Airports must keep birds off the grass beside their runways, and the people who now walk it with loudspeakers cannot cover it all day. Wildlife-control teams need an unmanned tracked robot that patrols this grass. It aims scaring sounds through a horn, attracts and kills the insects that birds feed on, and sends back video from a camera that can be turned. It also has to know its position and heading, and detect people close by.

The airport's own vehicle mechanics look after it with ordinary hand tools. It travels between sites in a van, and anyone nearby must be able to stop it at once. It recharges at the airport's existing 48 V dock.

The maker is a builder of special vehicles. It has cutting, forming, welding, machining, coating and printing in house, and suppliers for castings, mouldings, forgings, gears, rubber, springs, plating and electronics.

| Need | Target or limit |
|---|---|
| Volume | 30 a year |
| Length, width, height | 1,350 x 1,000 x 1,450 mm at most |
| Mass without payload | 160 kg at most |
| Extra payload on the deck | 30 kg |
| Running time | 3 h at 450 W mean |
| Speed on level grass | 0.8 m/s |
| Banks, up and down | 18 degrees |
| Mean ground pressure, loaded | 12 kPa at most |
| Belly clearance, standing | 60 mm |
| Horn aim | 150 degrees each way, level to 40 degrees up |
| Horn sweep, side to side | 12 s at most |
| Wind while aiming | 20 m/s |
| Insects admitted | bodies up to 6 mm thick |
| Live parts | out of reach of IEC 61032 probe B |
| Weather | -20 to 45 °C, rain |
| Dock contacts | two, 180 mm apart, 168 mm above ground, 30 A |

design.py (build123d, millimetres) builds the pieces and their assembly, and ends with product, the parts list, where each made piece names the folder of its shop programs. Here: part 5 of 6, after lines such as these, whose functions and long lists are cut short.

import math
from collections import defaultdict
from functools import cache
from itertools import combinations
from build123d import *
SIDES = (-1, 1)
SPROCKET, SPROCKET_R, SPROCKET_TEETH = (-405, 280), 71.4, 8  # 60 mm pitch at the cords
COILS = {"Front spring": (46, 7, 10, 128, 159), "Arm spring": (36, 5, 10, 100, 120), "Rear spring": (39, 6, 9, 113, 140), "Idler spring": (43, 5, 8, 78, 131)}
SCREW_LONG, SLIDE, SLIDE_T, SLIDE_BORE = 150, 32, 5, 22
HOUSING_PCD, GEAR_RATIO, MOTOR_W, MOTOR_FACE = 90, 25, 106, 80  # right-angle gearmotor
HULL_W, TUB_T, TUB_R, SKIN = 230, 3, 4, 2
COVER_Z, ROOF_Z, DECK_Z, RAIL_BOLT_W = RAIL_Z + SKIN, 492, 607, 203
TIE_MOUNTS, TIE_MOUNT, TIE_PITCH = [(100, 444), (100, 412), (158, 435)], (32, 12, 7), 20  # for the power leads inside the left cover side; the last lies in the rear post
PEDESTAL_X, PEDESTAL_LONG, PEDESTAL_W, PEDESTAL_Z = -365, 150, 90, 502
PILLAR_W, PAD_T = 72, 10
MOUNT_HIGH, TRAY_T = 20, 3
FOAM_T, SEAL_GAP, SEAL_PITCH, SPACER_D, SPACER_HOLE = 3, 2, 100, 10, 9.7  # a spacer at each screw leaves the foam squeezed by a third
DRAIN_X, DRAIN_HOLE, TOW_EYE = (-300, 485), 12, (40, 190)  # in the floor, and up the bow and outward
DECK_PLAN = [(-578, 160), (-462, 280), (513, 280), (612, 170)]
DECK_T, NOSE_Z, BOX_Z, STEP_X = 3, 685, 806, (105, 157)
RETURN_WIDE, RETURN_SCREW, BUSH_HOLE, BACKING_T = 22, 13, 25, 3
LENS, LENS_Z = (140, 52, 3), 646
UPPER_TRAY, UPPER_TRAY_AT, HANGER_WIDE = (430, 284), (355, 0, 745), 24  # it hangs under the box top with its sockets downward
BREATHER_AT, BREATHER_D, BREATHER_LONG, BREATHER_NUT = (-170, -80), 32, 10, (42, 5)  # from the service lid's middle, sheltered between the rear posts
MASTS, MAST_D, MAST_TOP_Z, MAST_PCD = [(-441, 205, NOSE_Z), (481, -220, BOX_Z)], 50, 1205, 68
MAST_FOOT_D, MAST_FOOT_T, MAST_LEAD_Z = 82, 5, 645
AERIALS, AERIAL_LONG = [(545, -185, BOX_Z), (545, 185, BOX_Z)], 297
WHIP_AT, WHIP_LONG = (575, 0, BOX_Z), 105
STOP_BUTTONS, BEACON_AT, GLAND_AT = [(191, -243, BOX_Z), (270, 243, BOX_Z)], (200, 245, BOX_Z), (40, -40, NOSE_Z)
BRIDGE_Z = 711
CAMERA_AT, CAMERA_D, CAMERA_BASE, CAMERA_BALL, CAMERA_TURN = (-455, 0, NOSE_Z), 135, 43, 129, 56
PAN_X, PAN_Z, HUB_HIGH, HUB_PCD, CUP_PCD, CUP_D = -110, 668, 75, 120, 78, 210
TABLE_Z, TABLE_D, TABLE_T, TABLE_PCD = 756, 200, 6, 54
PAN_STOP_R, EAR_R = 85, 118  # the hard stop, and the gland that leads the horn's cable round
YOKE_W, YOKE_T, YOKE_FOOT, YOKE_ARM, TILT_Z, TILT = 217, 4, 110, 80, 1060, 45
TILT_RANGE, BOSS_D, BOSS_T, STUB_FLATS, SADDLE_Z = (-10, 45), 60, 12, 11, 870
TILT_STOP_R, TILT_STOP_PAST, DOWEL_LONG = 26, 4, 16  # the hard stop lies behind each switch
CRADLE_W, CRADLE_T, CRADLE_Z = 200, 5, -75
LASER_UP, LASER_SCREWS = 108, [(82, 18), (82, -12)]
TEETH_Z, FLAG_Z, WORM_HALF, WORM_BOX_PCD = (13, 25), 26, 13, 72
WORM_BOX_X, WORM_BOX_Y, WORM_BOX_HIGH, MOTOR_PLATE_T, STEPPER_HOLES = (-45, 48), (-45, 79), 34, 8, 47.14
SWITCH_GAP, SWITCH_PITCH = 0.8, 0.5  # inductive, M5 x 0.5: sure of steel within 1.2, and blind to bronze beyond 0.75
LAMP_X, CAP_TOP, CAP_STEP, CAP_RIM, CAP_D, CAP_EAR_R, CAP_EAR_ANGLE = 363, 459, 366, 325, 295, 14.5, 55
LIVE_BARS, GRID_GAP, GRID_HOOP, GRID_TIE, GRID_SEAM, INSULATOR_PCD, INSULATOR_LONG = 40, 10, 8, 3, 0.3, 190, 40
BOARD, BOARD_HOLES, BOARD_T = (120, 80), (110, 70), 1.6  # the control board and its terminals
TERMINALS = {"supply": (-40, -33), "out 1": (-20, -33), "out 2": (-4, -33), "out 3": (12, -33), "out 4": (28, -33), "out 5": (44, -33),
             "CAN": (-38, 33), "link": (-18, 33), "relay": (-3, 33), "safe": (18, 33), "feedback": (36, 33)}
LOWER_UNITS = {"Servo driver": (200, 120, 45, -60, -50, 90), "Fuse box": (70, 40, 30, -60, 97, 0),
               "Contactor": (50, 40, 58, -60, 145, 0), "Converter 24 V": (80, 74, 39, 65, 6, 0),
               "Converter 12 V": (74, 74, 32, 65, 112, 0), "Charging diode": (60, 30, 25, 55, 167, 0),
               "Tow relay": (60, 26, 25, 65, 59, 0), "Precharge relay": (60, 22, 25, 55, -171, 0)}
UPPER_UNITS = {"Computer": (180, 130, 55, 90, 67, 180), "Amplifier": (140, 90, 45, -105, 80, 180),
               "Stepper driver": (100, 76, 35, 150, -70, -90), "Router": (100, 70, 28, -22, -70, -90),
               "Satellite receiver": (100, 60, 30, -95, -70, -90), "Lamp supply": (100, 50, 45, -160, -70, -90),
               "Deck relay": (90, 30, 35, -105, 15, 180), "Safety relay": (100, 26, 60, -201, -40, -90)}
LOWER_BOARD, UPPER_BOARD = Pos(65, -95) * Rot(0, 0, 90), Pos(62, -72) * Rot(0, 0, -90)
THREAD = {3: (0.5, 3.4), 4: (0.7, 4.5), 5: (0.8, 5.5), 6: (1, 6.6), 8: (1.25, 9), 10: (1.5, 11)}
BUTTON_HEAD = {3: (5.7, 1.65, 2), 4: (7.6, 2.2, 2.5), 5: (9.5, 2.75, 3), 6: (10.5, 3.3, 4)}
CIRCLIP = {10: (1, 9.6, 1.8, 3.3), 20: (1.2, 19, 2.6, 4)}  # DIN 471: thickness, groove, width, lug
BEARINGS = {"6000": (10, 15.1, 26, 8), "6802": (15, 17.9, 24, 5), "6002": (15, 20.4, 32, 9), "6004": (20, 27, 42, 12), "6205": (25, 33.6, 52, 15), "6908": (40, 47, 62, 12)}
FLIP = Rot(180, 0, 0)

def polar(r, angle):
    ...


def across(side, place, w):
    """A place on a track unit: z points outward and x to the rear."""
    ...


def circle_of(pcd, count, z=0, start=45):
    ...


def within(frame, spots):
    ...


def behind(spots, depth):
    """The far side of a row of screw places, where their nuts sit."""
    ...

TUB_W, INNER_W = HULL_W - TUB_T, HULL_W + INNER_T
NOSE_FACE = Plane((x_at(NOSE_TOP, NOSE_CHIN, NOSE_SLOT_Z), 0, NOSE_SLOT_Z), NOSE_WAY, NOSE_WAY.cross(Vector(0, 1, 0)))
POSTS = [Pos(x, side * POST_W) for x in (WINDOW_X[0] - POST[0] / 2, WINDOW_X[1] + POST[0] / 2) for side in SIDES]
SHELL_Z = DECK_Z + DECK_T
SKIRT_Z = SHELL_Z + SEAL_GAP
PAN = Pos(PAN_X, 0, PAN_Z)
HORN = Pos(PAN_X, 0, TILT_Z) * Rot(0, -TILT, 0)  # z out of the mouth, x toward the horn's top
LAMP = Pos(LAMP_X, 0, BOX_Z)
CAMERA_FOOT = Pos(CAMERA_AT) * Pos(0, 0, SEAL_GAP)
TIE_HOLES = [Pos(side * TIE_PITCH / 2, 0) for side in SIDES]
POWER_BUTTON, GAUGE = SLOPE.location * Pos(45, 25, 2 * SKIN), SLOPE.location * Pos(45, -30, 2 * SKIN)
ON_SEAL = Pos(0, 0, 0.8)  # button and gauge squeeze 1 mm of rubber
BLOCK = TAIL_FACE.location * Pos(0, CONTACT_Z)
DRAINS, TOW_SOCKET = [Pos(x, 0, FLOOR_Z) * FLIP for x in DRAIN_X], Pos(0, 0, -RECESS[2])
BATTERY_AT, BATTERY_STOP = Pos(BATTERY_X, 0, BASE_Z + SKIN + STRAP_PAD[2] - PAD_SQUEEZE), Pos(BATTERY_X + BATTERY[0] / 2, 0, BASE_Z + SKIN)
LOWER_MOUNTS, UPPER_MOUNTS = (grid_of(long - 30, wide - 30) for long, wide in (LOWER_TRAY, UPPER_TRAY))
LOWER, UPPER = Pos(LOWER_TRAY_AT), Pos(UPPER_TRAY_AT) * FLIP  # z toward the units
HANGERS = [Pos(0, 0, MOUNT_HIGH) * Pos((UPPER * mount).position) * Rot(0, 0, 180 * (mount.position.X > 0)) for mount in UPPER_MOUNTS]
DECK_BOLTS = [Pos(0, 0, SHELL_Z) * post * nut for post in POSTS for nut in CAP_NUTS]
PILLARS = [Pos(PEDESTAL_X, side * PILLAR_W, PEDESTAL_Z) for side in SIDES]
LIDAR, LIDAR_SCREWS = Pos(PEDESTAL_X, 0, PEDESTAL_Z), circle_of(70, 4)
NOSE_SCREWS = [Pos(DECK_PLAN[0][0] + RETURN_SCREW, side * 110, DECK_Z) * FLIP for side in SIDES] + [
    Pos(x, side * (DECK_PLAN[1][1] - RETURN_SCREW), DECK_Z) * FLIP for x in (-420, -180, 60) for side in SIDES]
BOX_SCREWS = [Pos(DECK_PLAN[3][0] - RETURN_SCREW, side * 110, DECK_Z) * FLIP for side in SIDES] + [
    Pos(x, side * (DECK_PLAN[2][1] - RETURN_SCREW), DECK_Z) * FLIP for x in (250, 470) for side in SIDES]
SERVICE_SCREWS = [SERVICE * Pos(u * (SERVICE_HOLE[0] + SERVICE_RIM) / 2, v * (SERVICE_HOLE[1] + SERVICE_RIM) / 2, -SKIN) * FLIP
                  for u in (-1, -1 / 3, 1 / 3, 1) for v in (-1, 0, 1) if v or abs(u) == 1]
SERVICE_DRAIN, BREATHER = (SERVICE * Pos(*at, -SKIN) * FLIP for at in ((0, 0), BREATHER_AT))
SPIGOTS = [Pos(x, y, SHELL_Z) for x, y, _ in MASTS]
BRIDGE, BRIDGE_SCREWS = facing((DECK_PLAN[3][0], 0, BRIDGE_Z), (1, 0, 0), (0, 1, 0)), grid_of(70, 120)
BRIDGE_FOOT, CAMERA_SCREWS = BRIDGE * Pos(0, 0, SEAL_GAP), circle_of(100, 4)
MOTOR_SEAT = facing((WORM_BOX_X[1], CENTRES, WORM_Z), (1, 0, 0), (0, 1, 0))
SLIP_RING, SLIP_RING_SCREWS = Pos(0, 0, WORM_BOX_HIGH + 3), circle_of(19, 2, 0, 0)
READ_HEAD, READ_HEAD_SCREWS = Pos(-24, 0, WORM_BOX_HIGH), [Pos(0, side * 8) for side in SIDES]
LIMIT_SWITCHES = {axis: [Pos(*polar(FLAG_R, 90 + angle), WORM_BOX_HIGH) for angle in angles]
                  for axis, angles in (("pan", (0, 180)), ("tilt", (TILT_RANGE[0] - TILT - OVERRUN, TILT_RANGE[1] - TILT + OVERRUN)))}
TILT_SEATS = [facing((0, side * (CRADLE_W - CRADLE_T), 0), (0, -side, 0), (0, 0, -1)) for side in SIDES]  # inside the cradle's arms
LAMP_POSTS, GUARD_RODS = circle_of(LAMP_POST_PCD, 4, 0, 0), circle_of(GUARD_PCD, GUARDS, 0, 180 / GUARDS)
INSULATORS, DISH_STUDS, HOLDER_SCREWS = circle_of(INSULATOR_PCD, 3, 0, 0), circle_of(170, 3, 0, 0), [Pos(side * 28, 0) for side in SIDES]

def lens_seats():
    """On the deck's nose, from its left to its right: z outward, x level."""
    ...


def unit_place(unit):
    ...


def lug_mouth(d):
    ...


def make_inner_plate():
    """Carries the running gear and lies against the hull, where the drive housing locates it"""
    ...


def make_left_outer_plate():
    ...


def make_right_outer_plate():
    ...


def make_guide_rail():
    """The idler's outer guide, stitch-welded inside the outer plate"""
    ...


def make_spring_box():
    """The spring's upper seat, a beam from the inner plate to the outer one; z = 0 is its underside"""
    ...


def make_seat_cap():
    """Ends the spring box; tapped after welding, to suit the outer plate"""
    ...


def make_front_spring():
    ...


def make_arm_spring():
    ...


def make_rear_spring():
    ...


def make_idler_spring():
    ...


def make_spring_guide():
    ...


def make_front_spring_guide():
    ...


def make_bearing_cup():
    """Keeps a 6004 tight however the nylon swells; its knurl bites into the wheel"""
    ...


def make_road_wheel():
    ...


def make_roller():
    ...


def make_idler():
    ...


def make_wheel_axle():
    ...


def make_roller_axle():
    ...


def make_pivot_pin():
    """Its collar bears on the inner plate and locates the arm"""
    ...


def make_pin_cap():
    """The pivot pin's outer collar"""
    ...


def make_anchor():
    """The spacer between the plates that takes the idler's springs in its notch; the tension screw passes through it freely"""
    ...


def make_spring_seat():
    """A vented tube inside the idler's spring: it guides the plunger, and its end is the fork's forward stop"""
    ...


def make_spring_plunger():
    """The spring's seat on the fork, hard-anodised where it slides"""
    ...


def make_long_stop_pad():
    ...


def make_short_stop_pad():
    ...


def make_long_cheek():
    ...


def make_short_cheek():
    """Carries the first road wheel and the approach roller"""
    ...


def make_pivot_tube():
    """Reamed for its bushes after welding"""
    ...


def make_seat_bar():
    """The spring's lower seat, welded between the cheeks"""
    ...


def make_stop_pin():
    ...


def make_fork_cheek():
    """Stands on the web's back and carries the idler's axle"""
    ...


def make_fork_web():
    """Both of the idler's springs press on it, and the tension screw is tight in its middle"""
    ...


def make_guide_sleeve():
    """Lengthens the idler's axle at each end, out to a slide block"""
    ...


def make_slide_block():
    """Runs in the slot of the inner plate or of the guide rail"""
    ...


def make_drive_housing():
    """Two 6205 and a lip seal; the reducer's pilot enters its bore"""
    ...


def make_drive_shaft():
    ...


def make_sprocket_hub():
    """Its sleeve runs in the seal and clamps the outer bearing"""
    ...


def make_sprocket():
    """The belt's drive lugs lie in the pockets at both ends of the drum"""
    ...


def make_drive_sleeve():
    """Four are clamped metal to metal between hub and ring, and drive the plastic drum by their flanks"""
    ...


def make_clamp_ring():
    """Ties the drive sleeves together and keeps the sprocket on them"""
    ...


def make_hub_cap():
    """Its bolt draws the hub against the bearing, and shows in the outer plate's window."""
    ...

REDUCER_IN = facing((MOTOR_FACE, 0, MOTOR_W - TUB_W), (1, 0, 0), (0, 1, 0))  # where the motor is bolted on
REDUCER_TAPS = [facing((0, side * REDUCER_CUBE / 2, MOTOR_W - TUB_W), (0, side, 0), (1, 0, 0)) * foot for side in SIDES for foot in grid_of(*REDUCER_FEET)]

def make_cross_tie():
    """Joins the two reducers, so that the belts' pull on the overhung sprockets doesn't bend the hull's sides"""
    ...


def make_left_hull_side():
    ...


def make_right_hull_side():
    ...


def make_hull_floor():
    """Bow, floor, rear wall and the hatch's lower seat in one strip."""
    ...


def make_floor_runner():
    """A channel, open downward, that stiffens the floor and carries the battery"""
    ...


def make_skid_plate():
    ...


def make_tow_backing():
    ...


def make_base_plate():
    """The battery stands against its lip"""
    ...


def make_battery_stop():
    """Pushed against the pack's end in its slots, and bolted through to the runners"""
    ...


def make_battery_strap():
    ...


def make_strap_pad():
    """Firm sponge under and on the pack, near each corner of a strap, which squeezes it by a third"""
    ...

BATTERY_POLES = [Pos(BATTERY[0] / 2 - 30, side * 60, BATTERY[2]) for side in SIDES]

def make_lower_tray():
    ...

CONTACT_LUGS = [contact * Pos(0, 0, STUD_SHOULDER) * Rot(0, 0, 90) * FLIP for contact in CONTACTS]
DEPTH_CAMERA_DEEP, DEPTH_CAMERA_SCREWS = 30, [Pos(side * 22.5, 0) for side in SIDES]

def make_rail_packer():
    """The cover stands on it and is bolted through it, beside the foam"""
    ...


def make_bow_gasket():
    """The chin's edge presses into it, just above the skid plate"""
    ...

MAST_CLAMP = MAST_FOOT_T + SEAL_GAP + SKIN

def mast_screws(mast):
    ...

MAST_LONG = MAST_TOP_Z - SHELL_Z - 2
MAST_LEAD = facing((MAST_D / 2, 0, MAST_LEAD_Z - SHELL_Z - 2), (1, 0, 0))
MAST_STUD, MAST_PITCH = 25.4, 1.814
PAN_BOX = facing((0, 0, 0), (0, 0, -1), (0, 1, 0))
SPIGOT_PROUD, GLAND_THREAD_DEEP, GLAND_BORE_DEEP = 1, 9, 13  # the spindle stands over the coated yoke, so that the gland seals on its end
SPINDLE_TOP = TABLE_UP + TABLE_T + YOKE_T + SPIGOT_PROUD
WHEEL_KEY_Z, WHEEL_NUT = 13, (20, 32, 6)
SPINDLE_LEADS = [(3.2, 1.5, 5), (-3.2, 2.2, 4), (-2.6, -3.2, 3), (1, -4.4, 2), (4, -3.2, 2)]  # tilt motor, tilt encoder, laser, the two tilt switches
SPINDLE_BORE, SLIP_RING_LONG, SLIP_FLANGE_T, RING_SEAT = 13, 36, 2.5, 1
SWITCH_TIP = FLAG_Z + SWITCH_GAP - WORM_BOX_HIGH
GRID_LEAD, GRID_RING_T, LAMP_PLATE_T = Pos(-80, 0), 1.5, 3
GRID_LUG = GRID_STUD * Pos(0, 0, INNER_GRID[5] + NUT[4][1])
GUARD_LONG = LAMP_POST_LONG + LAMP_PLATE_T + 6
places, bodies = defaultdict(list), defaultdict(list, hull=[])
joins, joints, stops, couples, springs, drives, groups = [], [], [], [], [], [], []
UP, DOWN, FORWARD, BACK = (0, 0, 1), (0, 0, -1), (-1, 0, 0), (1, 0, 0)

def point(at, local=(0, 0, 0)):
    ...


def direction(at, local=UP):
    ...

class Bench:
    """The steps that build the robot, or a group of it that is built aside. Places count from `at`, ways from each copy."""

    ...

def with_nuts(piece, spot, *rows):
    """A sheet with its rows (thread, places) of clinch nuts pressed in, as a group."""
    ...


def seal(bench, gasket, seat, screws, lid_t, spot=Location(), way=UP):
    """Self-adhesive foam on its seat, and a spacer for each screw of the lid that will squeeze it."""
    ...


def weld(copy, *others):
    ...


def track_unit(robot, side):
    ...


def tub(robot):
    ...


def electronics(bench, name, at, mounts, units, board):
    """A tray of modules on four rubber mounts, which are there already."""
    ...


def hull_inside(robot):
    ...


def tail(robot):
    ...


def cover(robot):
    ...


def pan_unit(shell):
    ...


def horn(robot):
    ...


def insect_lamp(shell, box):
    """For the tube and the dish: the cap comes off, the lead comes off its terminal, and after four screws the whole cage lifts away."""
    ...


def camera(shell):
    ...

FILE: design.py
def deck(robot):
    floor, plate = with_nuts("Deck floor", Location(), (4, behind(SERVICE_SCREWS, SKIN + SEAL_GAP + DECK_T)))
    floor.put("Mast spigot", SPIGOTS)
    floor.put("Button screw M6x12", behind(SPIGOTS, DECK_T))
    robot.put("Pillar pad", Pos(PEDESTAL_X, 0, DECK_Z - PAD_T))
    robot.fit("deck floor", floor)
    robot.put("Cap screw M6x12", DECK_BOLTS)
    robot.put("Cap screw M6x25", within(Pos(0, 0, SHELL_Z - PEDESTAL_Z), PILLARS))
    robot.put("Cable bush 25", within(Pos(0, 0, SHELL_Z), POSTS[2:]), press=plate)
    robot.put("Deck gasket", glue=plate)
    robot.put("Gasket spacer", behind(NOSE_SCREWS + BOX_SCREWS, DECK_T))
    shell, nose = with_nuts("Deck nose", Location(), (4, behind(NOSE_SCREWS, SKIRT_Z - DECK_Z + SKIN)), (5, behind(mast_screws(MASTS[0]), MAST_CLAMP)))
    group, box = with_nuts("Deck box", Location(), (4, behind(BOX_SCREWS, SKIRT_Z - DECK_Z + SKIN)), (5, behind(mast_screws(MASTS[1]), MAST_CLAMP)))
    group.put("Dish stud", within(LAMP * Pos(0, 0, -SKIN), DISH_STUDS), DOWN, press=box)
    for spot in HANGERS:
        aside, hanger = with_nuts("Tray hanger", spot, (6, [spot * Pos(0, 0, SKIN)]))
        group.fit(hanger.lower(), aside, DOWN)
        group.by_path((0, 0, -10), direction(spot, (60, 0, 0)), (0, 0, -250))
        weld(hanger, box)
    shell.put("Deck stiffener", Pos(PAN_X, 0, SHELL_Z), DOWN, weld=nose)
    shell.fit("deck box", group, BACK)
    weld(box, nose)
    for seat, piece in zip(lens_seats(), ("Clear lens", "Red lens") * 2):
        shell.put(piece, seat, glue=nose)
        shell.put("Lamp module", seat * Pos(0, 0, -SKIN), glue=nose)
        shell.by_path(direction(seat, (0, 0, -40)), (0, 0, -120))
    pan_unit(shell)
    camera(shell)
    insect_lamp(shell, box)
    for mast, name, turn, sheet in zip(MASTS, ("front", "rear"), (0, 90), (nose, box)):
        seal(shell, "Mast gasket", sheet, mast_screws(mast), MAST_FOOT_T, Pos(mast))
        pole, top = Bench(), Pos(*mast[:2], MAST_TOP_Z)
        foot = top * Pos(0, 0, -MAST_LONG) * Rot(0, 0, turn)
        tube = pole.put("Mast", foot)
        pole.put("Mast foot", Pos(mast) * Pos(0, 0, SEAL_GAP), DOWN, travel=250, weld=tube)
        pole.put("Mast plug", top, weld=tube)
        pole.put("Satellite antenna", top * Pos(0, 0, 6))
        shell.fit(f"{name} mast", pole, travel=300)
        shell.put("Cable bush 16", foot * MAST_LEAD, press=tube)
        for spot in mast_screws(mast):
            shell.put("Cap screw M5x12", spot)
            shell.by_path((0, 0, 15), (spot.position - Vector(mast) + Vector(0, 0, 100)) * 2)
    shell.put("Rod antenna", [*map(Pos, AERIALS)])
    shell.put("Aerial backing", behind([*map(Pos, AERIALS)], SKIN))
    shell.put("Ring nut M16", behind([*map(Pos, AERIALS)], SKIN + BACKING_T))
    shell.put("Whip antenna", Pos(WHIP_AT))
    shell.put("Ring nut M12", behind([Pos(WHIP_AT)], SKIN))
    for at, name in zip(STOP_BUTTONS, ("left stop button", "right stop button")):
        stop = shell.unit([("Stop button body", Pos(at), None), ("Stop button head", Pos(at), name)])
        joints.append({"name": name, "type": "slide", "on": "hull", "moves": name, "at": list(at), "axis": list(DOWN), "range": [0, 5], "holds_by": stop})
    shell.put("Beacon", Pos(BEACON_AT))
    for at in (*STOP_BUTTONS, BEACON_AT):
        shell.put("Ring nut M22", behind([Pos(at)], SKIN))
        shell.by_path((0, 0, -60), (0, -at[1] / 4, -200))
    seal(shell, "Bridge gasket", box, within(BRIDGE_FOOT, BRIDGE_SCREWS), 0, BRIDGE)
    shell.put("Radio bridge", BRIDGE_FOOT)
    shell.put("Button screw M4x12", behind(within(BRIDGE, BRIDGE_SCREWS), SKIN))
    shell.by_path((-40, 0, 0), (0, 0, -200))
    shell.put("Cable gland M16", Pos(GLAND_AT))
    shell.put("Ring nut M16", behind([Pos(GLAND_AT)], SKIN))
    shell.put("Hanger mount", HANGERS, DOWN)
    electronics(shell, "Upper tray", UPPER, UPPER_MOUNTS, UPPER_UNITS, UPPER_BOARD)
    robot.fit("deck shell", shell)
    robot.put("Button screw M4x10", NOSE_SCREWS + BOX_SCREWS)
    service = Bench()
    lid = service.put("Service lid")
    service.put("Service gasket", glue=lid)
    service.put("Gasket spacer", behind(SERVICE_SCREWS, SKIN))
    service.put("Lid drain", SERVICE_DRAIN)
    service.put("Breather", BREATHER)
    service.put("Ring nut M32", behind([BREATHER], SKIN))
    robot.fit("service lid", service)
    robot.by_path((0, 0, -20), (520, 0, 0))
    robot.put("Button screw M4x10", SERVICE_SCREWS)


def assemble():
    robot = Bench()
    tub(robot)
    for side in SIDES:
        track_unit(robot, side)
    hull_inside(robot)
    tail(robot)
    cover(robot)
    deck(robot)
    horn(robot)
    return groups + robot.steps


# ================================================================ parts list
SHEET, BAR, STAINLESS, FREE_STAINLESS = "aluminium 5052-H32", "aluminium 6061-T6", "stainless steel 304", "stainless steel 303"
MADE = {
    (SHEET, "white paint"): ["Hull floor", "Left hull side", "Right hull side", "Rail packer", "Rear panel", "Hatch", "Left cover side", "Right cover side", "Hood", "Nose", "Chin", "Camera bracket",
                             "Riser", "Roof lid", "Post cap", "Post gusset", "Pedestal", "Deck floor", "Service lid", "Deck nose", "Deck box", "Deck stiffener", "Tray hanger", "Mast foot"],
    (BAR, "white paint"): ["Floor runner", "Post", "Pillar", "Mast", "Mast plug"],
    (SHEET, "black paint"): ["Left outer plate", "Right outer plate", "Guide rail", "Skid plate", "Hatch clip", "Cradle", "Back plate"],
    (BAR, "black paint"): ["Inner plate", "Spring box", "Seat cap", "Long cheek", "Short cheek", "Long stop pad", "Short stop pad", "Pivot tube", "Seat bar", "Fork cheek", "Fork web", "Turntable"],
    (SHEET, "grey paint"): ["Pan cup"],
    (SHEET, "aluminium"): ["Base plate", "Battery strap", "Battery stop", "Cross tie", "Lower tray", "Upper tray", "Lamp plate", "Clamp ring", "Aerial backing", "Post backing", "Tow backing"],
    (BAR, "aluminium"): ["Drive housing", "Hub cap", "Pan hub", "Cap spacer", "Stop pin", "Spring guide", "Front spring guide", "Spring seat", "Anchor", "Bearing spacer", "Guide sleeve", "Bearing cup", "Mast spigot"],
    (BAR, "black anodised aluminium"): ["Worm box", "Pan lid", "Tilt lid", "Motor plate", "Bearing retainer", "Bearing carrier", "Yoke boss", "Throat", "Spring plunger"],
    ("aluminium 7075-T6", "aluminium"): ["Wheel axle", "Roller axle", "Pin cap"],
    ("structural steel S355", "black paint"): ["Yoke", "Yoke gusset"],
    ("steel C45", "steel"): ["Worm"],
    ("alloy steel 42CrMo4", "steel"): ["Drive shaft"],
    ("alloy steel 42CrMo4", "zinc steel"): ["Drive stub"],
    (FREE_STAINLESS, "stainless steel"): ["Pivot pin", "Drive sleeve", "Sprocket hub", "Pan spindle", "Plain stub", "Standoff", "Lamp post"],
    (STAINLESS, "stainless steel"): ["Guard rod", "Outer grid", "Inner grid", "Grid ring", "Lead conduit"],
    ("spring steel", "black paint"): [*COILS],
    ("mild steel S235", "zinc steel"): ["Flag ring"],
    ("copper", "nickel"): ["Charging contact"],
    ("brass C360", "nickel"): ["Contact stud"],
    ("PA6", "black plastic"): ["Road wheel", "Roller", "Idler"],
    ("HDPE", "black plastic"): ["Sprocket"],
    ("acetal (POM)", "black plastic"): ["Contact block", "Slide block"],
    ("acetal (POM)", "white plastic"): ["Pillar pad"],
    ("ABS", "#1c1e24 plastic"): ["Flare"],
    ("PA12", "#1c1e24 plastic"): ["Plug", "Plug liner", "Throat fairing"],
    ("ASA", "#f7c600 plastic"): ["Lamp cap", "Lamp dish"],
    ("acrylic", "#202428 plastic"): ["Nose window"],
    ("foam", "black rubber"): ["Strap pad", *(f"{name} gasket" for name in ("Bow", "Rail", "Corner", "Panel", "Block", "Roof", "Hatch", "Deck", "Service", "Mast", "Camera", "Bridge", "Holder"))],  # closed-cell EPDM
    ("FR4", "green"): ["Control board"],
}


def thread(male, d, pitch, start, end, at=Location()):
    return {"male": male, "d": d, "pitch": pitch, "from": point(at, (0, 0, start)), "to": point(at, (0, 0, end))}


def tapped(spots, d, depth):
    return [thread(False, d, THREAD[d][0], 0, -depth, at) for at in spots]


def bought(name, material, finish, grams, *threads, **words):
    return {"bought": name, "material": material, "finish": finish, "grams": grams, **({"threads": list(threads)} if threads else {}), **words}

def parts_list():
    pieces = {name: {"folder": name.lower().replace(" ", "_"), "material": material, "finish": finish} for (material, finish), names in MADE.items() for name in names}
    pieces |= {name: {"folder": "lens", "material": "acrylic", "finish": finish} for name, finish in (("Red lens", "#f0402c plastic"), ("Clear lens", "#e4e4e6 plastic"))}
    standards = {"Cap screw": "ISO4762", "Button screw": "ISO7380", "Countersunk screw": "ISO10642", "Set screw": "ISO4026", "Nut": "ISO4032", "Thin nut": "ISO4035", "Clinch nut": "CLINCH"}
    for name in places:
        kind, _, size = name.rpartition(" ")
        if kind in standards:
            pieces[name] = {"bought": f"{standards[kind]} {size}"}
        elif name.startswith("Bearing 6"):
            pieces[name] = {"bought": f"BEARING {name.split()[1]}"}
    pieces["Countersunk screw M4x12"]["finish"] = "blackened steel"
    own_threads = {  # of the pieces that screw into each other, or into a fine thread
        "Mast plug": [thread(True, MAST_STUD, MAST_PITCH, 10, 22)], "Throat": [thread(False, 34.92, 1.411, CRADLE_Z - 6, CRADLE_Z + 11)],
        "Pan spindle": [thread(True, 20, 1, -FLAG_Z, 1 - WORM_BOX_HIGH), thread(False, 20, 1.5, SPINDLE_TOP, SPINDLE_TOP - GLAND_THREAD_DEEP)],
        "Turntable": [thread(False, 16, 1.5, 0, TABLE_T, Pos(EAR_R, 0))], "Drive stub": [thread(True, 20, 1, FLAG_Z, WORM_BOX_HIGH - 1)],
        "Guard rod": [thread(True, 5, 0.8, GUARD_LONG - 14, GUARD_LONG)]}
    for name, threads in own_threads.items():
        pieces[name]["threads"] = threads
    reducer = "right-angle planetary reducer 90, 25:1, 110 N m, hollow shaft 25"
    motor = "brushless servo motor 48 V 500 W, 3000 rpm, 1.6 N m, with 4 N m spring brake, Hall sensors and 1024-line encoder"
    stepper = "NEMA stepper motor 23, 56 x 56, D shaft 8, 1.2 N m, 2.8 A, IP65"
    ptz = "pan-tilt HD camera 12 V 18 W, IP66, with its own stepper motors, gears and home sensors"
    stop = "mushroom emergency stop switch, 22 mm, latching, two NC contacts"
    slip_ring = "capsule slip ring 12.4, 24 ways of 2 A, with rubber drive collar"
    sealed = {"6002": (8, 22), "6004": (18, 51), "6205": (36, 92), "6908": (40, 72)}  # grams of both rings; only the bearings in the greased worm boxes are open
    return pieces | {
        "Track": bought("toothed belt, corded rubber track 180 x 60 x 38", "rubber", "#2c2c2e rubber", 7850),
        "Tension screw": {"bought": f"ISO4017 M10x{SCREW_LONG}"}, "Insert M5": {"bought": "INSERT M5x8"}, "Stop dowel": {"bought": "ISO2338 6x14"}, "Anchor dowel": {"bought": "ISO2338 6x14"},
        "Tilt stop dowel": {"bought": f"ISO2338 6x{DOWEL_LONG}"}, "Box dowel": {"bought": f"ISO2338 4x{DOWEL_LONG}"}, "Dish stud": {"bought": "STUD M4x12"},
        **{name: bought(f"duckbill drain grommet, EPDM, for a {DRAIN_HOLE} hole in a {wall} wall", "rubber", "black rubber", 1) for name, wall in (("Floor drain", TUB_T), ("Lid drain", SKIN))},
        "Breather": bought("membrane breather vent M32 x 1.5 with sealing ring, IP67, 16 l/min at 12 mbar", "pc", "grey plastic", 16, thread(True, BREATHER_D, 1.5, 0, -BREATHER_LONG)),
        "Ring nut M32": bought("ring nut M32 x 1.5", "brass", "nickel", 23, thread(False, BREATHER_D, 1.5, 0, BREATHER_NUT[1])),
        "White screw": {"bought": "ISO7380 M4x10", "finish": "white paint"}, "Stud seal": {"bought": "ORING 10x1.5"},
        "Disc spring": bought("disc spring DIN 2093 A 12.5 x 6.2 x 0.7", "spring steel", "blackened steel", 0.5),
        **{f"Ring terminal M{d}": bought(f"insulated crimp ring terminal DIN 46237 M{d}, for {area} mm2", "copper", "nickel", grams) for d, area, grams in ((4, 1, 0.7), (6, 6, 2.5))},
        "Tow eye": bought("eye bolt DIN 580 M10", "steel", "blackened steel", 95, thread(True, 10, 1.5, 0, -17)),
        "Tow socket": bought("two-pole panel socket M16 with screw cap, 24 V 5 A, IP67", "pa6", "black plastic", 15, thread(True, 16, 1.5, 0, -16)),
        "Safety relay": bought("two-channel emergency stop relay 24 V, PL e, with cross-fault and feedback monitoring, four 6 A safety contacts and a signal contact", "pa6", "yellow plastic", 200),
        "Tow relay": bought("two-pole changeover relay module 24 V 5 A", "pa6", "black plastic", 45),
        "Precharge relay": bought("precharge module 48 V, relay with 47 ohm 25 W resistor, coil 24 V", "aluminium", "black anodised aluminium", 60),
        "Slip ring body": bought(slip_ring, "pa6", "black plastic", 12), "Slip ring rotor": bought(slip_ring, "tpe", "black rubber", 5),
        "Grid insulator": bought("ribbed porcelain standoff insulator 25 x 40, M5 inserts, 6 kV", "glass", "white plastic", 36, *tapped([FLIP, Pos(0, 0, INSULATOR_LONG)], 5, 10)),
        "Whip antenna": bought("rubber whip antenna 2.4 GHz, bulkhead M12", "tpu", "black rubber", 25, thread(True, 12, 1.5, 0, -9)),
        "Hanger mount": bought("rubber buffer 20 x 20, M6 x 10 stud and M6 tapped hole", "rubber", "black rubber", 18, thread(True, 6, 1, 0, 10), *tapped([Pos(0, 0, -MOUNT_HIGH) * FLIP], 6, 8.5)),
        "Stop buffer": bought("polyurethane sleeve 16 x 25 x 18, 95 Shore A", "tpu", "black rubber", 6),
        "Fork bush": bought("polymer plain bush 16 x 18 x 20", "acetal", "dark grey plastic", 1.5),
        "Spanner plug": bought("blanking grommet, EPDM, for an 84 x 44 hole in a 3 wall", "rubber", "black rubber", 20),
        "Gasket spacer": bought("aluminium round spacer M5 x 2, plain, outside 10", "aluminium", "aluminium", 0.3),
        "Tie mount": bought("nylon cable tie mount 32 x 12 with two M4 brass inserts", "pa6", "black plastic", 4, *tapped(within(FLIP, TIE_HOLES), 4, TIE_MOUNT[2])),
        "Cable saddle": bought("self-adhesive nylon cable saddle 28 x 14", "pa6", "black plastic", 2),
        **{f"Flange bolt M10x{long}": bought(f"hex flange bolt M10 x {long}, class 8.8, zinc plated, DIN 6921", "steel", "zinc steel", grams, thread(True, 10, 1.5, -1, -long)) for long, grams in ((20, 28), (30, 33), (60, 48))},
        **{f"Circlip {d}": bought(f"shaft circlip DIN 471 {d} x {thick}, groove {groove} x {thick + 0.1:.1f}", "spring steel", "blackened steel", round(d * d / 300, 1), flexible=True) for d, (thick, groove, *_) in CIRCLIP.items()},
        "Circlip 52": bought("bore circlip DIN 472 52 x 2, groove 55 x 2.15", "spring steel", "blackened steel", 8, flexible=True),
        **{f"Bearing {size} {part} ring": bought("ball bearing {0}-2RS, {1} x {3} x {4}".format(size, *BEARINGS[size]), "steel", "steel", grams)
           for size, rings in sealed.items() for part, grams in zip(("inner", "outer"), rings)},
        "Key 8x7x32": bought("round-ended key 8 x 7 x 32 to DIN 6885", "steel", "steel", 13), "Key 6x6x14": bought("round-ended key 6 x 6 x 14 to DIN 6885", "steel", "steel", 4),
        "Pivot bush": bought("flanged sintered bronze bush 16 x 22 x 16, flange 28 x 3", "sintered bronze", "bronze", 24),
        "Drive seal": bought("rotary shaft seal 35 x 47 x 7, type AS, nbr", "rubber", "black rubber", 8), "Pan seal": bought("rotary shaft seal 45 x 62 x 8, type AS, nbr", "rubber", "black rubber", 16),
        "Reducer case": bought(reducer, "aluminium", "aluminium", 2500, *tapped(circle_of(HOUSING_PCD, 4) + within(REDUCER_IN, circle_of(HOUSING_PCD, 4)), 6, 13), *tapped(REDUCER_TAPS, 8, 16)),
        "Reducer output": bought(reducer, "steel", "steel", 950), "Reducer input": bought(reducer, "steel", "steel", 250),
        "Motor stator": bought(motor, "aluminium", "black paint", 1400), "Motor rotor": bought(motor, "steel", "steel", 850),
        "Motor brake": bought(motor, "steel", "black paint", 550), "Motor encoder": bought(motor, "pa6", "red plastic", 100),
        "Battery": bought("lithium iron phosphate battery 48 V 30 Ah, with protection board, thermistor and heater", "abs", "#27406e plastic", 15000),
        "Servo driver": bought("two-axis servo driver 48 V, 2 x 30 A peak, CAN, with two-channel safe torque off", "aluminium", "black anodised aluminium", 900),
        "Fuse box": bought("fuse box 58 V with fuses of 60, 40 and 20 A", "pa6", "black plastic", 90), "Contactor": bought("contactor 48 V 100 A, coil 24 V, with auxiliary and mirror contacts", "pa6", "black plastic", 250),
        "Charging diode": bought("ideal-diode module 60 V 40 A", "aluminium", "black anodised aluminium", 60), "Deck relay": bought("relay module 24 V 20 A with two fuses", "pa6", "black plastic", 80),
        "Converter 24 V": bought("DC-DC converter 48 V to 24 V 20 A", "aluminium", "aluminium", 350), "Converter 12 V": bought("DC-DC converter 48 V to 12 V 10 A", "aluminium", "aluminium", 270),
        "Computer": bought("fanless computer 12 V 35 W with CAN, Ethernet switch and inertial sensor", "aluminium", "black anodised aluminium", 1000),
        "Amplifier": bought("class D amplifier 24 V, 150 W into 8 ohm from its own 55 V step-up stage, with sound store", "aluminium", "black anodised aluminium", 600),
        "Stepper driver": bought("two-axis stepper driver 24 V, 2 x 3 A, CAN, with encoder and limit inputs", "aluminium", "black anodised aluminium", 230),
        "Router": bought("cellular router 12 V 5 W", "aluminium", "grey paint", 200), "Satellite receiver": bought("two-antenna RTK satellite receiver 12 V 3 W", "aluminium", "grey paint", 180),
        "Lamp supply": bought("potted lamp ballast and 2.3 kV grid transformer 24 V 30 W, limited to 9 mA, with leakage trip and bleeder", "abs", "black plastic", 320),
        "Rubber mount": bought("rubber buffer 20 x 20, M6 tapped at both ends", "rubber", "black rubber", 17, *tapped([FLIP, Pos(0, 0, MOUNT_HIGH)], 6, 8.5)),
        "Board standoff": bought("brass board spacer M3 x 10 with stud", "brass", "brass", 2, thread(True, 3, 0.5, 0, -6), *tapped([Pos(0, 0, 10)], 3, 7)),
        "Ring nut M12": bought("ring nut M12 x 1.5", "brass", "nickel", 3, thread(False, 12, 1.5, 0, 3)),
        "Ring nut M22": bought("ring nut M22 x 1.5", "brass", "nickel", 11, thread(False, 22, 1.5, 0, 4)), "Ring nut M16": bought("ring nut M16 x 1.5", "brass", "nickel", 7, thread(False, 16, 1.5, 0, 4)),
        "Lock nut KM4": bought("self-locking shaft nut KM4, M20 x 1", "steel", "steel", 19, thread(False, 20, 1, 0, WHEEL_NUT[2])),
        "Power button": bought("latching push switch 22 mm, 48 V 5 A, IP67", "stainless steel", "stainless steel", 35, thread(True, 22, 1.5, 0, -14)),
        "Charge gauge": bought("battery gauge 48 V, panel type", "abs", "black plastic", 20),
        "Button seal": bought("flat sealing washer 22 x 26 x 1, EPDM", "rubber", "black rubber", 0.2), "Gauge seal": bought("flat panel seal of the battery gauge, EPDM", "rubber", "black rubber", 1),
        "Depth camera": bought("stereo depth camera, USB 5 V 3 W", "aluminium", "aluminium", 72, *tapped(within(FLIP, DEPTH_CAMERA_SCREWS), 3, 6)),
        "Lidar": bought("16-line spinning lidar 12 V 12 W", "aluminium", "#1a1c20 plastic", 870, *tapped(within(FLIP, LIDAR_SCREWS), 4, 9)),
        "Lamp module": bought("potted LED module 24 V 3 W, self-adhesive", "pc", "white plastic", 45),
        "Satellite antenna": bought("satellite antenna for a 1-14 UNS stud, centre TNC socket", "abs", "white plastic", 230, thread(False, MAST_STUD, MAST_PITCH, 0, 18)),
        "Rod antenna": bought("fibreglass rod antenna, bulkhead M16", "pc", "#d8dadc plastic", 120, thread(True, 16, 1.5, 0, -12)),
        "Stop button body": bought(stop, "pa6", "yellow plastic", 42, thread(True, 22, 1.5, 0, -13)), "Stop button head": bought(stop, "pa6", "red plastic", 14),
        "Beacon": bought("LED signal lamp 24 V 2 W, 55 mm dome, M22", "pc", "#3fae6a plastic", 50, thread(True, 22, 1.5, 0, -16)),
        "Radio bridge": bought("outdoor radio bridge 12 V 6 W", "abs", "white plastic", 260, *tapped(within(FLIP, BRIDGE_SCREWS), 4, 9)),
        **{f"Cable bush {hole}": bought(f"push-in nylon cable bush for a {hole} hole", "pa6", "black plastic", round(hole / 15, 1)) for hole in (12, 16, BUSH_HOLE)},
        **{f"Cable gland M{d}": bought(f"nylon gland M{d} x 1.5 for {leads}, IP68", "pa6", "grey plastic", grams, thread(True, d, 1.5, 0, -8))
           for d, leads, grams in ((16, "a 7 mm cable", 6), (20, "five leads", 10))},
        "Conduit fitting": bought("stainless tube fitting with swaged ferrule, for a 6 tube, stud M12 x 1.5 with seal", "stainless steel", "stainless steel", 26, thread(True, 12, 1.5, 0, -8)),
        "Camera base": bought(ptz, "aluminium", "white paint", 650, *tapped(within(FLIP, CAMERA_SCREWS), 4, 9)), "Camera fork": bought(ptz, "aluminium", "white paint", 450),
        "Camera head": bought(ptz, "aluminium", "white paint", 550), "Camera window": bought(ptz, "glass", "black plastic", 22), "Camera lamp": bought(ptz, "glass", "black plastic", 4),
        "Stepper case": bought(stepper, "steel", "black paint", 480), "Stepper rotor": bought(stepper, "steel", "steel", 220),
        "Magnet ring": bought("absolute encoder magnet ring 56 x 40 x 3", "ferrite", "dark grey plastic", 14),
        "Read head": bought("absolute encoder read head 5 V, SSI", "pa6", "green plastic", 4, *tapped(READ_HEAD_SCREWS, 3, 4)),
        "Limit switch": bought("inductive limit switch M5 x 0.5, 24 V, range 1.5 mm on steel", "stainless steel", "stainless steel", 4, thread(True, 5, SWITCH_PITCH, SWITCH_TIP, 3)),
        "Worm wheel": bought("throated worm wheel CuSn12, module 1.25, 60 teeth, for a one-start right-hand worm of 20, bore 22 with keyway", "phosphor bronze", "bronze", 585),
        "Star knob": bought("star knob 40, M8 x 20", "pa6", "black plastic", 28, thread(True, 8, 1.25, 0, -20)),
        "Compression driver": bought("compression driver loudspeaker 150 W, 8 ohm, neodymium, 1 3/8-18", "aluminium", "#1f4a2c paint", 1100, thread(True, 34.92, 1.411, 0, 15)),
        "Laser": bought("green bird-scaring laser module 24 V 3 W, with foot", "aluminium", "aluminium", 140),
        "Lamp holder": bought("lamp holder E27 with foot, IP54", "pbt", "black plastic", 70, thread(False, 26, 3.63, 26, 50), *tapped(within(FLIP, HOLDER_SCREWS), 4, 8.5)),
        "Ultraviolet tube": bought("ultraviolet insect lamp E27, 15 W", "glass", "#e8e4f2 plastic", 90, thread(True, 26, 3.63, 26, 52)),
        "Eye bolt": bought("eye bolt DIN 580 M8", "steel", "blackened steel", 47, thread(True, 8, 1.25, 0, -13)),
    }


# ================================================================ harness
def cable(d, colour, *points):
    """Through points on the hull, or (body, point); its corners are rounded."""
    on = [p[0] if isinstance(p[0], str) else "hull" for p in points]
    at = [Vector(p[1] if isinstance(p[0], str) else p) for p in points]
    runs = [b - a for a, b in zip(at, at[1:])]
    through = [(on[0], at[0], runs[0])]
    for k, (before, after) in enumerate(zip(runs, runs[1:]), 1):
        room = min(before.length * (0.95 if k == 1 else 0.49), after.length * (0.95 if k == len(runs) - 1 else 0.49))
        reach = min(room, max(8, 6 * d * math.tan(math.radians(before.get_angle(after) / 2))))
        through += [(on[k], at[k] - before.normalized() * reach, before), (on[k], at[k] + after.normalized() * reach, after)]
    through.append((on[-1], at[-1], runs[-1]))
    return {"d": d, "finish": f"{colour} rubber", "through": [[body, [round(v, 2) for v in p], [round(v, 3) for v in way.normalized()]] for body, p, way in through]}


def plug(piece, end, along=0):
    """A socket in the row at one end of a boxed unit."""
    at, unit = (LOWER, LOWER_UNITS[piece]) if piece in LOWER_UNITS else (UPPER, UPPER_UNITS[piece])
    return point(at * unit_place(unit), (end * (unit[0] / 2 - 12), along, unit[2] + 8))


def terminal(upper, name):
    at = UPPER * UPPER_BOARD if upper else LOWER * LOWER_BOARD
    return point(at, (*TERMINALS[name], TRAY_T + 10 + BOARD_T + 8))


def over(end, z):
    return (end[0], end[1], z)


def rise(end, z):
    """From a socket straight up or down to the height z."""
    return [end, over(end, z)]


def hop(d, colour, start, end, z):
    return cable(d, colour, *rise(start, z), over(end, z), end)


def hull_cables():
    plus_pole, minus_pole = (point(BATTERY_AT * pole, (0, 0, 10)) for pole in reversed(BATTERY_POLES))
    manager = [(plus_pole[0], y, plus_pole[2]) for y in (-9, 0, 9)]  # the sockets of the battery's protection board
    contacts = [point(BLOCK * lug * lug_mouth(6)) for lug in CONTACT_LUGS]
    cables = [hop(7, "red", plus_pole, plug("Fuse box", -1, -6), 325), hop(7, "red", plug("Fuse box", 1, 0), plug("Contactor", -1, 6), 235),
              hop(7, "red", plug("Contactor", 1, 6), plug("Servo driver", 1, -45), 250), hop(7, "black", minus_pole, plug("Servo driver", 1, -30), 340),
              hop(5, "red", plug("Fuse box", 1, -10), plug("Converter 24 V", -1, 24), 215), hop(5, "black", plug("Servo driver", 1, -15), plug("Converter 24 V", -1, 10), 222),
              hop(6, "grey", plug("Converter 24 V", -1, -5), plug("Converter 12 V", -1), 235), hop(6, "grey", plug("Converter 24 V", 1, -24), terminal(False, "supply"), 215),
              hop(4, "purple", terminal(False, "CAN"), plug("Servo driver", -1, -45), 212), hop(4, "blue", terminal(False, "out 3"), plug("Contactor", 1, -8), 262),
              hop(3, "grey", plug("Contactor", -1, -8), terminal(False, "feedback"), 272), hop(4, "purple", manager[1], plug("Servo driver", 1, 45), 312),
              hop(5, "red", contacts[1], plug("Charging diode", 1), 220), hop(5, "red", plug("Charging diode", -1), plug("Fuse box", 1, 10), 200),
              cable(5, "black", *rise(contacts[0], 228), (470, -30, 228), (350, -20, 228), over(plug("Servo driver", 1, 0), 228), plug("Servo driver", 1, 0))]
    tow, relay = BLOCK * TOW_SOCKET, plug("Tow relay", 1)
    cables += [hop(3, "red", plug("Contactor", -1, 13), plug("Precharge relay", -1, -3), 286), hop(3, "red", plug("Precharge relay", -1, 3), plug("Contactor", 1, 13), 280),
               hop(3, "blue", terminal(False, "out 2"), plug("Precharge relay", 1), 190), hop(3, "yellow", terminal(False, "out 4"), plug("Contactor", 1, -13), 242),
               hop(4, "blue", terminal(False, "out 1"), plug("Tow relay", -1), 198),
               cable(3, "blue", point(tow, (0, 0, -16)), point(tow, (0, 0, -32)), over(point(tow, (0, 0, -32)), 196), over(relay, 196), relay)]
    for seat, depth, end in ((POWER_BUTTON * ON_SEAL, 32, manager[0]), (GAUGE * ON_SEAL, 18, manager[2])):
        cables.append(cable(3, "grey", point(seat, (0, 0, -depth)), point(seat, (0, 0, -depth - 22)), (330, end[1], 318), over(end, 318), end))
    for side in SIDES:
        motor = across(side, SPROCKET, TUB_W) * REDUCER_IN
        for d, colour, z, top, socket_at, lane in ((9, "orange", 80, 40, plug("Servo driver", -1, 32 - 12 * side), 372), (6, "green", 158, 30, plug("Servo driver", -1, -10 - 10 * side), 346),
                                                   (4, "blue", 128, 40, plug("Tow relay", 1, 5 * side), 356)):
            end = Vector(point(motor, (0, 0, z))) + Vector(0, 0, top)
            last = [(300, socket_at[1], lane), (380, socket_at[1], 245), over(socket_at, 245)] if d == 4 else [over(socket_at, lane)]
            cables.append(cable(d, colour, *rise(tuple(end), lane), (120, end.Y + side * (d - 6) * 4, lane), *last, socket_at))
    return cables


def post_cables():
    """Power rises in the left rear post, and signals in the right one."""
    def up(side, dx, dy, low, high):
        x, y, _ = POSTS[2 + (side > 0)].position + Vector(dx, dy)
        return [(x, side * 120, low), (x, y, low), (x, y, high)]

    def link(d, colour, start, route, end):
        return cable(d, colour, *start, *route, over(end, route[-1][2]), end)

    def from_tray(socket_at, z):
        return [*rise(socket_at, z), (310, socket_at[1], z + 40)]

    camera = NOSE_FACE.location * Pos(39, 0, -SKIN - DEPTH_CAMERA_DEEP)
    return [link(8, "red", from_tray(plug("Converter 24 V", 1, 0), 255), up(-1, -5, 0, 392, 660), plug("Deck relay", 1, 4)),
            link(7, "yellow", from_tray(plug("Converter 12 V", 1, -20), 245), up(-1, 5, 0, 380, 650), plug("Computer", 1, -45)),
            link(6, "purple", from_tray(terminal(False, "link"), 275), up(1, -6, 0, 392, 664), terminal(True, "link")),
            link(6, "black", [point(LIDAR), over(point(LIDAR), 368)], up(1, 4, 5, 380, 652), plug("Computer", 1, 45)),
            link(4, "black", [point(camera), (-420, 20, 372), (100, 40, 385)], up(1, 3, -6, 400, 644), plug("Computer", 1, 32)),
            link(4, "red", from_tray(terminal(False, "safe"), 266), up(-1, 0, 7, 404, 628), plug("Safety relay", -1, 2)),
            link(4, "yellow", rise(plug("Servo driver", -1, -33), 322), up(1, -3, -7, 410, 628), plug("Safety relay", 1, -2)),
            link(4, "yellow", rise(plug("Contactor", -1, -13), 322), up(1, -3, 7.3, 366, 656), plug("Safety relay", 1, -6))]


def forward(socket_at, z, y):
    """From under the upper tray into the nose, in line with a window of the stiffener."""
    return [*rise(socket_at, z), (120, y, z)]


def deck_cables():
    """They run between the upper tray's sockets and the service lid; those to the lamp go round the tray's edge."""
    def below(at, depth, socket_at, z):
        end = (at[0], at[1], at[2] - depth)
        return [*rise(socket_at, z), over(end, z), end]

    def stop_lead(along, off):
        socket_at, contact, z = plug("Safety relay", -1, along), (STOP_BUTTONS[0][0] + off, STOP_BUTTONS[0][1] + off, BOX_Z - 47), 656
        return cable(3, "yellow", *rise(socket_at, z), (socket_at[0], contact[1], z), over(contact, z), contact)

    def stop_link(off, z):
        """From the left stop button to the right one, between the deck's step and the upper tray."""
        left, right = ((x + off, side * (abs(y) + off), BOX_Z - 47) for side, (x, y, _) in zip(SIDES, STOP_BUTTONS))
        return cable(3, "yellow", *rise(left, z), (STEP_X[0] + 22, -190, z), (STEP_X[0] + 22, 190, z), over(right, z), right)

    def to_lamp(socket_at, z, x, high, end):
        edge = (x, UPPER_TRAY[1] / 2 + 16, z)
        return [*rise(socket_at, z), edge, over(edge, high), over(end, high), end]

    front, rear = ((x, y, MAST_TOP_Z + 12) for x, y, _ in MASTS)
    lug, wall, arch = LAMP * GRID_LUG * lug_mouth(4), DECK_PLAN[3][0] - 24, BOX_Z + CAP_STEP + 30
    cables = [hop(6, "red", plug("Deck relay", -1, -5), plug("Amplifier", -1, 0), 664), hop(6, "red", plug("Amplifier", -1, 16), plug("Stepper driver", -1, -26), 626),
              hop(6, "red", plug("Deck relay", -1, 5), terminal(True, "supply"), 668), hop(3, "blue", terminal(True, "out 2"), plug("Deck relay", 1, -6), 674),
              hop(4, "yellow", plug("Computer", 1, 56), plug("Router", -1, 20), 660), hop(4, "yellow", plug("Router", -1, -20), plug("Satellite receiver", -1, 15), 682),
              hop(4, "blue", plug("Computer", 1, 20), plug("Router", -1, 0), 636), hop(4, "blue", plug("Computer", 1, 8), plug("Satellite receiver", -1, -10), 620),
              hop(4, "grey", plug("Computer", 1, -30), plug("Amplifier", -1, -20), 660), hop(4, "purple", plug("Computer", -1, 40), terminal(True, "CAN"), 660),
              hop(4, "purple", plug("Computer", -1, 52), plug("Stepper driver", -1, -12), 652), hop(5, "red", terminal(True, "out 1"), plug("Lamp supply", -1, 10), 656),
              cable(5, "grey", *rise(plug("Computer", -1, 12), 655), (wall, 0, 655), (wall, 0, BRIDGE_Z), point(BRIDGE_FOOT)),
              stop_lead(-6, -3.5), stop_lead(-2, 3.5), stop_link(-3.5, 710), stop_link(0, 700),
              hop(4, "red", terminal(True, "relay"), plug("Safety relay", -1, 6), 614), hop(4, "red", plug("Safety relay", 1, 2), terminal(True, "safe"), 630),
              hop(3, "grey", plug("Safety relay", 1, 6), terminal(True, "feedback"), 656), cable(3, "grey", *below(BEACON_AT, 16, terminal(True, "out 4"), 672)),
              cable(5, "black", *to_lamp(plug("Lamp supply", -1, -2), 648, 310, 776, point(LAMP, (0, 0, SEAL_GAP)))),
              cable(3, "green", *to_lamp(plug("Lamp supply", 1, -10), 670, 225, 775, point(LAMP * LAMP_POSTS[2], (0, 0, -SKIN - BACKING_T - BUTTON_HEAD[5][1])))),
              cable(4, "red", *to_lamp(plug("Lamp supply", 1, 10), 662, 270, 770, over(point(LAMP * GRID_LEAD), arch)), over(point(lug, (0, 0, 30)), arch), point(lug, (0, 0, 30)), point(lug)),
              cable(5, "black", *rise(plug("Satellite receiver", 1, 15), MAST_LEAD_Z), (rear[0], -150, MAST_LEAD_Z), over(rear, MAST_LEAD_Z), rear),
              cable(5, "black", *forward(plug("Satellite receiver", 1, -15), MAST_LEAD_Z, 180), (-320, 180, MAST_LEAD_Z), (-370, front[1], MAST_LEAD_Z), over(front, MAST_LEAD_Z), front),
              cable(6, "blue", *forward(plug("Computer", 1, -16), 640, -150), (-300, -150, 640), over(CAMERA_AT, 640), point(CAMERA_FOOT)),
              *(cable(4, "black", *below(at, 12, plug("Router", 1, -side * 20), 668)) for side, at in zip(SIDES, AERIALS)), cable(3, "black", *below(WHIP_AT, 9, plug("Router", 1), 674))]
    modules = [seat * Pos(0, 0, -SKIN - 9) for seat in lens_seats()]
    cables.append(cable(4, "grey", *forward(terminal(True, "out 5"), LENS_Z, -182), (-400, -182, LENS_Z), point(modules[0], (0, 0, -30)), point(modules[0])))
    for a, b in zip(modules, modules[1:]):
        cables.append(cable(4, "grey", point(a, (0, 10, 0)), point(a, (0, 10, -24)), point(b, (0, -10, -24)), point(b, (0, -10, 0))))
    return cables


def horn_cables():
    def tilting(at, local):
        return ("tilt", point(at, local))

    def panning(*points):
        return [("pan", at) for at in points]

    def spindle(colour, socket_at, y, number, side, dx, *onward):
        """One lead under the pan drive to the slip ring; the next from its rotor through the spindle's gland and the saddle on a yoke arm."""
        x, dy, d = SPINDLE_LEADS[number]
        x, low, w = PAN_X + x, SHELL_Z + d / 2 + 0.1, side * (YOKE_W - YOKE_T - 7)
        flange, rotor = (point(pan_box * SLIP_RING, (0, 0, z))[2] for z in (SLIP_FLANGE_T, -SLIP_RING_LONG - 7))
        return [cable(d, colour, *forward(socket_at, 636, y), (-22, y, 636), (-45, y, low), (-75, dy - 12, low), (x, dy, low), (x, dy, flange)),
                cable(d, colour, *panning((x, dy, rotor), (x, dy, TABLE_Z + 72), (PAN_X + dx, side * 70, TABLE_Z + 56), (PAN_X + dx, side * 130, TABLE_Z + 18), (PAN_X + dx, w, TABLE_Z + 18),
                                          (PAN_X + dx, w, SADDLE_Z + 40)), *onward)]

    pan_box, tilt_box = PAN * PAN_BOX, HORN * TILT_SEATS[1]
    motor_end, head, ear = MOTOR_SEAT * Pos(0, 0, MOTOR_PLATE_T + 56), READ_HEAD, PAN_X + EAR_R
    # A loop that lies on the deck gives the horn's cable its slack for the pan; bows give all six leads theirs for the tilt
    loop = [over(GLAND_AT, 750), (75, 40, 735), (88, 150, NOSE_Z + 5), (8, 185, NOSE_Z + 5), *panning((ear, 80, NOSE_Z + 5), (ear, 0, NOSE_Z + 5), (ear, 0, 835), (55, -85, 835), (-15, -130, 850))]
    cables = [cable(5, "black", *forward(plug("Stepper driver", 1, 26), 649, 153), (0, 153, 649), point(pan_box * motor_end, (0, 0, 41)), point(pan_box * motor_end)),
              cable(3, "grey", *forward(plug("Stepper driver", 1, 14), 640, -85), (-30, -85, 640), point(pan_box * head, (-30, 0, 14)), point(pan_box * head, (0, 0, 14)), point(pan_box * head)),
              *spindle("black", plug("Stepper driver", -1, 26), -72, 0, 1, 7, *panning((0, 190, 885), (15, 180, 945)), tilting(tilt_box * motor_end, (-75, 0, -10)), tilting(tilt_box * motor_end, (-28.2, 0, -10))),
              *spindle("grey", plug("Stepper driver", -1, 16), -65, 1, 1, -8, *panning((-180, 195, 920)), tilting(tilt_box, (40, -100, 12)), tilting(tilt_box, (30, -60, 46)), tilting(tilt_box, (-5, -30, 50)),
                       tilting(tilt_box * head, (0, 0, 16)), tilting(tilt_box * head, (0, 0, 0))),
              *spindle("green", terminal(True, "out 3"), -60, 2, -1, 6, *panning((50, -205, 950)), tilting(HORN, (LASER_UP, -CRADLE_W - 5, -70)), tilting(HORN, (LASER_UP, -CRADLE_W - 5, -27))),
              cable(7, "white", *forward(plug("Amplifier", 1, 20), 645, GLAND_AT[1]), over(GLAND_AT, 645), *loop, *(tilting(HORN, (*polar(r, 210), z)) for r, z in ((92, -190), (92, -97), (50, -97))))]
    for k, (pan, tilt) in enumerate(zip(LIMIT_SWITCHES["pan"], LIMIT_SWITCHES["tilt"])):  # each switch has its own lead to the stepper driver
        lane = -100 - 5 * k
        cables.append(cable(2, "grey", *forward(plug("Stepper driver", 1, -6 * k), 634, lane), (-25, lane, 634), point(pan_box * pan, (-70, 0, 12)), point(pan_box * pan, (-2.5, 0, 12))))
        cables += spindle("grey", plug("Stepper driver", -1, 6 - 6 * k), -56 + 3 * k, 3 + k, 1, -3 + 4 * k, *panning((-176 + 4 * k, 195, 922)), tilting(tilt_box, (44 + 3 * k, -98, 12)),
                          tilting(tilt_box, (35 + 3 * k, -60, 46)), tilting(tilt_box * tilt, (0, -22, 12)), tilting(tilt_box * tilt, (0, -2.5, 12)))
    return cables


def harness():
    return hull_cables() + post_cables() + deck_cables() + horn_cables()


if __name__ == "__main__":
    order = assemble()
    assembly = Compound(children=[
        *[at * piece for piece in [make_hull_floor()] for at in places["Hull floor"]],  # Hull floor
        *[at * piece for piece in [make_floor_runner()] for at in places["Floor runner"]],  # Floor runner
        *[at * piece for piece in [make_left_hull_side()] for at in places["Left hull side"]],  # Left hull side
        *[at * piece for piece in [make_rail_packer()] for at in places["Rail packer"]],  # Rail packer
        *[at * piece for piece in [make_right_hull_side()] for at in places["Right hull side"]],  # Right hull side
        *[at * piece for piece in [make_skid_plate()] for at in places["Skid plate"]],  # Skid plate
        *[at * piece for piece in [make_tow_backing()] for at in places["Tow backing"]],  # Tow backing
        *[at * piece for piece in [make_bow_gasket()] for at in places["Bow gasket"]],  # Bow gasket
        *[at * piece for piece in [make_inner_plate()] for at in places["Inner plate"]],  # Inner plate
        *[at * piece for piece in [make_spring_box()] for at in places["Spring box"]],  # Spring box
        *[at * piece for piece in [make_seat_cap()] for at in places["Seat cap"]],  # Seat cap
        *[at * piece for piece in [make_spring_guide()] for at in places["Spring guide"]],  # Spring guide
        *[at * piece for piece in [make_front_spring_guide()] for at in places["Front spring guide"]],  # Front spring guide
        *[at * piece for piece in [make_pivot_tube()] for at in places["Pivot tube"]],  # Pivot tube
        *[at * piece for piece in [make_seat_bar()] for at in places["Seat bar"]],  # Seat bar
        *[at * piece for piece in [make_short_cheek()] for at in places["Short cheek"]],  # Short cheek
        *[at * piece for piece in [make_short_stop_pad()] for at in places["Short stop pad"]],  # Short stop pad
        *[at * piece for piece in [make_road_wheel()] for at in places["Road wheel"]],  # Road wheel
        *[at * piece for piece in [make_bearing_cup()] for at in places["Bearing cup"]],  # Bearing cup
        *[at * piece for piece in [make_wheel_axle()] for at in places["Wheel axle"]],  # Wheel axle
        *[at * piece for piece in [make_roller()] for at in places["Roller"]],  # Roller
        *[at * piece for piece in [make_pivot_pin()] for at in places["Pivot pin"]],  # Pivot pin
        *[at * piece for piece in [make_pin_cap()] for at in places["Pin cap"]],  # Pin cap
        *[at * piece for piece in [make_arm_spring()] for at in places["Arm spring"]],  # Arm spring
        *[at * piece for piece in [make_idler_spring()] for at in places["Idler spring"]],  # Idler spring

        *[at * piece for piece in [make_front_spring()] for at in places["Front spring"]],  # Front spring
        *[at * piece for piece in [make_rear_spring()] for at in places["Rear spring"]],  # Rear spring
        *[at * piece for piece in [make_stop_pin()] for at in places["Stop pin"]],  # Stop pin
        *[at * piece for piece in [make_long_cheek()] for at in places["Long cheek"]],  # Long cheek
        *[at * piece for piece in [make_long_stop_pad()] for at in places["Long stop pad"]],  # Long stop pad
        *[at * piece for piece in [make_fork_web()] for at in places["Fork web"]],  # Fork web
        *[at * piece for piece in [make_fork_cheek()] for at in places["Fork cheek"]],  # Fork cheek
        *[at * piece for piece in [make_spring_seat()] for at in places["Spring seat"]],  # Spring seat
        *[at * piece for piece in [make_spring_plunger()] for at in places["Spring plunger"]],  # Spring plunger
        *[at * piece for piece in [make_idler()] for at in places["Idler"]],  # Idler
        *[at * piece for piece in [make_guide_sleeve()] for at in places["Guide sleeve"]],  # Guide sleeve
        *[at * piece for piece in [make_slide_block()] for at in places["Slide block"]],  # Slide block
        *[at * piece for piece in [make_anchor()] for at in places["Anchor"]],  # Anchor
        *[at * piece for piece in [make_roller_axle()] for at in places["Roller axle"]],  # Roller axle
        *[at * piece for piece in [make_drive_housing()] for at in places["Drive housing"]],  # Drive housing
        *[at * piece for piece in [make_drive_shaft()] for at in places["Drive shaft"]],  # Drive shaft
        *[at * piece for piece in [make_sprocket_hub()] for at in places["Sprocket hub"]],  # Sprocket hub
        *[at * piece for piece in [make_sprocket()] for at in places["Sprocket"]],  # Sprocket
        *[at * piece for piece in [make_drive_sleeve()] for at in places["Drive sleeve"]],  # Drive sleeve
        *[at * piece for piece in [make_clamp_ring()] for at in places["Clamp ring"]],  # Clamp ring
        *[at * piece for piece in [make_hub_cap()] for at in places["Hub cap"]],  # Hub cap
        *[at * piece for piece in [make_left_outer_plate()] for at in places["Left outer plate"]],  # Left outer plate
        *[at * piece for piece in [make_guide_rail()] for at in places["Guide rail"]],  # Guide rail
        *[at * piece for piece in [make_right_outer_plate()] for at in places["Right outer plate"]],  # Right outer plate
        *[at * piece for piece in [make_cross_tie()] for at in places["Cross tie"]],  # Cross tie
        *[at * piece for piece in [make_base_plate()] for at in places["Base plate"]],  # Base plate
        *[at * piece for piece in [make_battery_stop()] for at in places["Battery stop"]],  # Battery stop
        *[at * piece for piece in [make_battery_strap()] for at in places["Battery strap"]],  # Battery strap
        *[at * piece for piece in [make_strap_pad()] for at in places["Strap pad"]],  # Strap pad
        *[at * piece for piece in [make_lower_tray()] for at in places["Lower tray"]],  # Lower tray
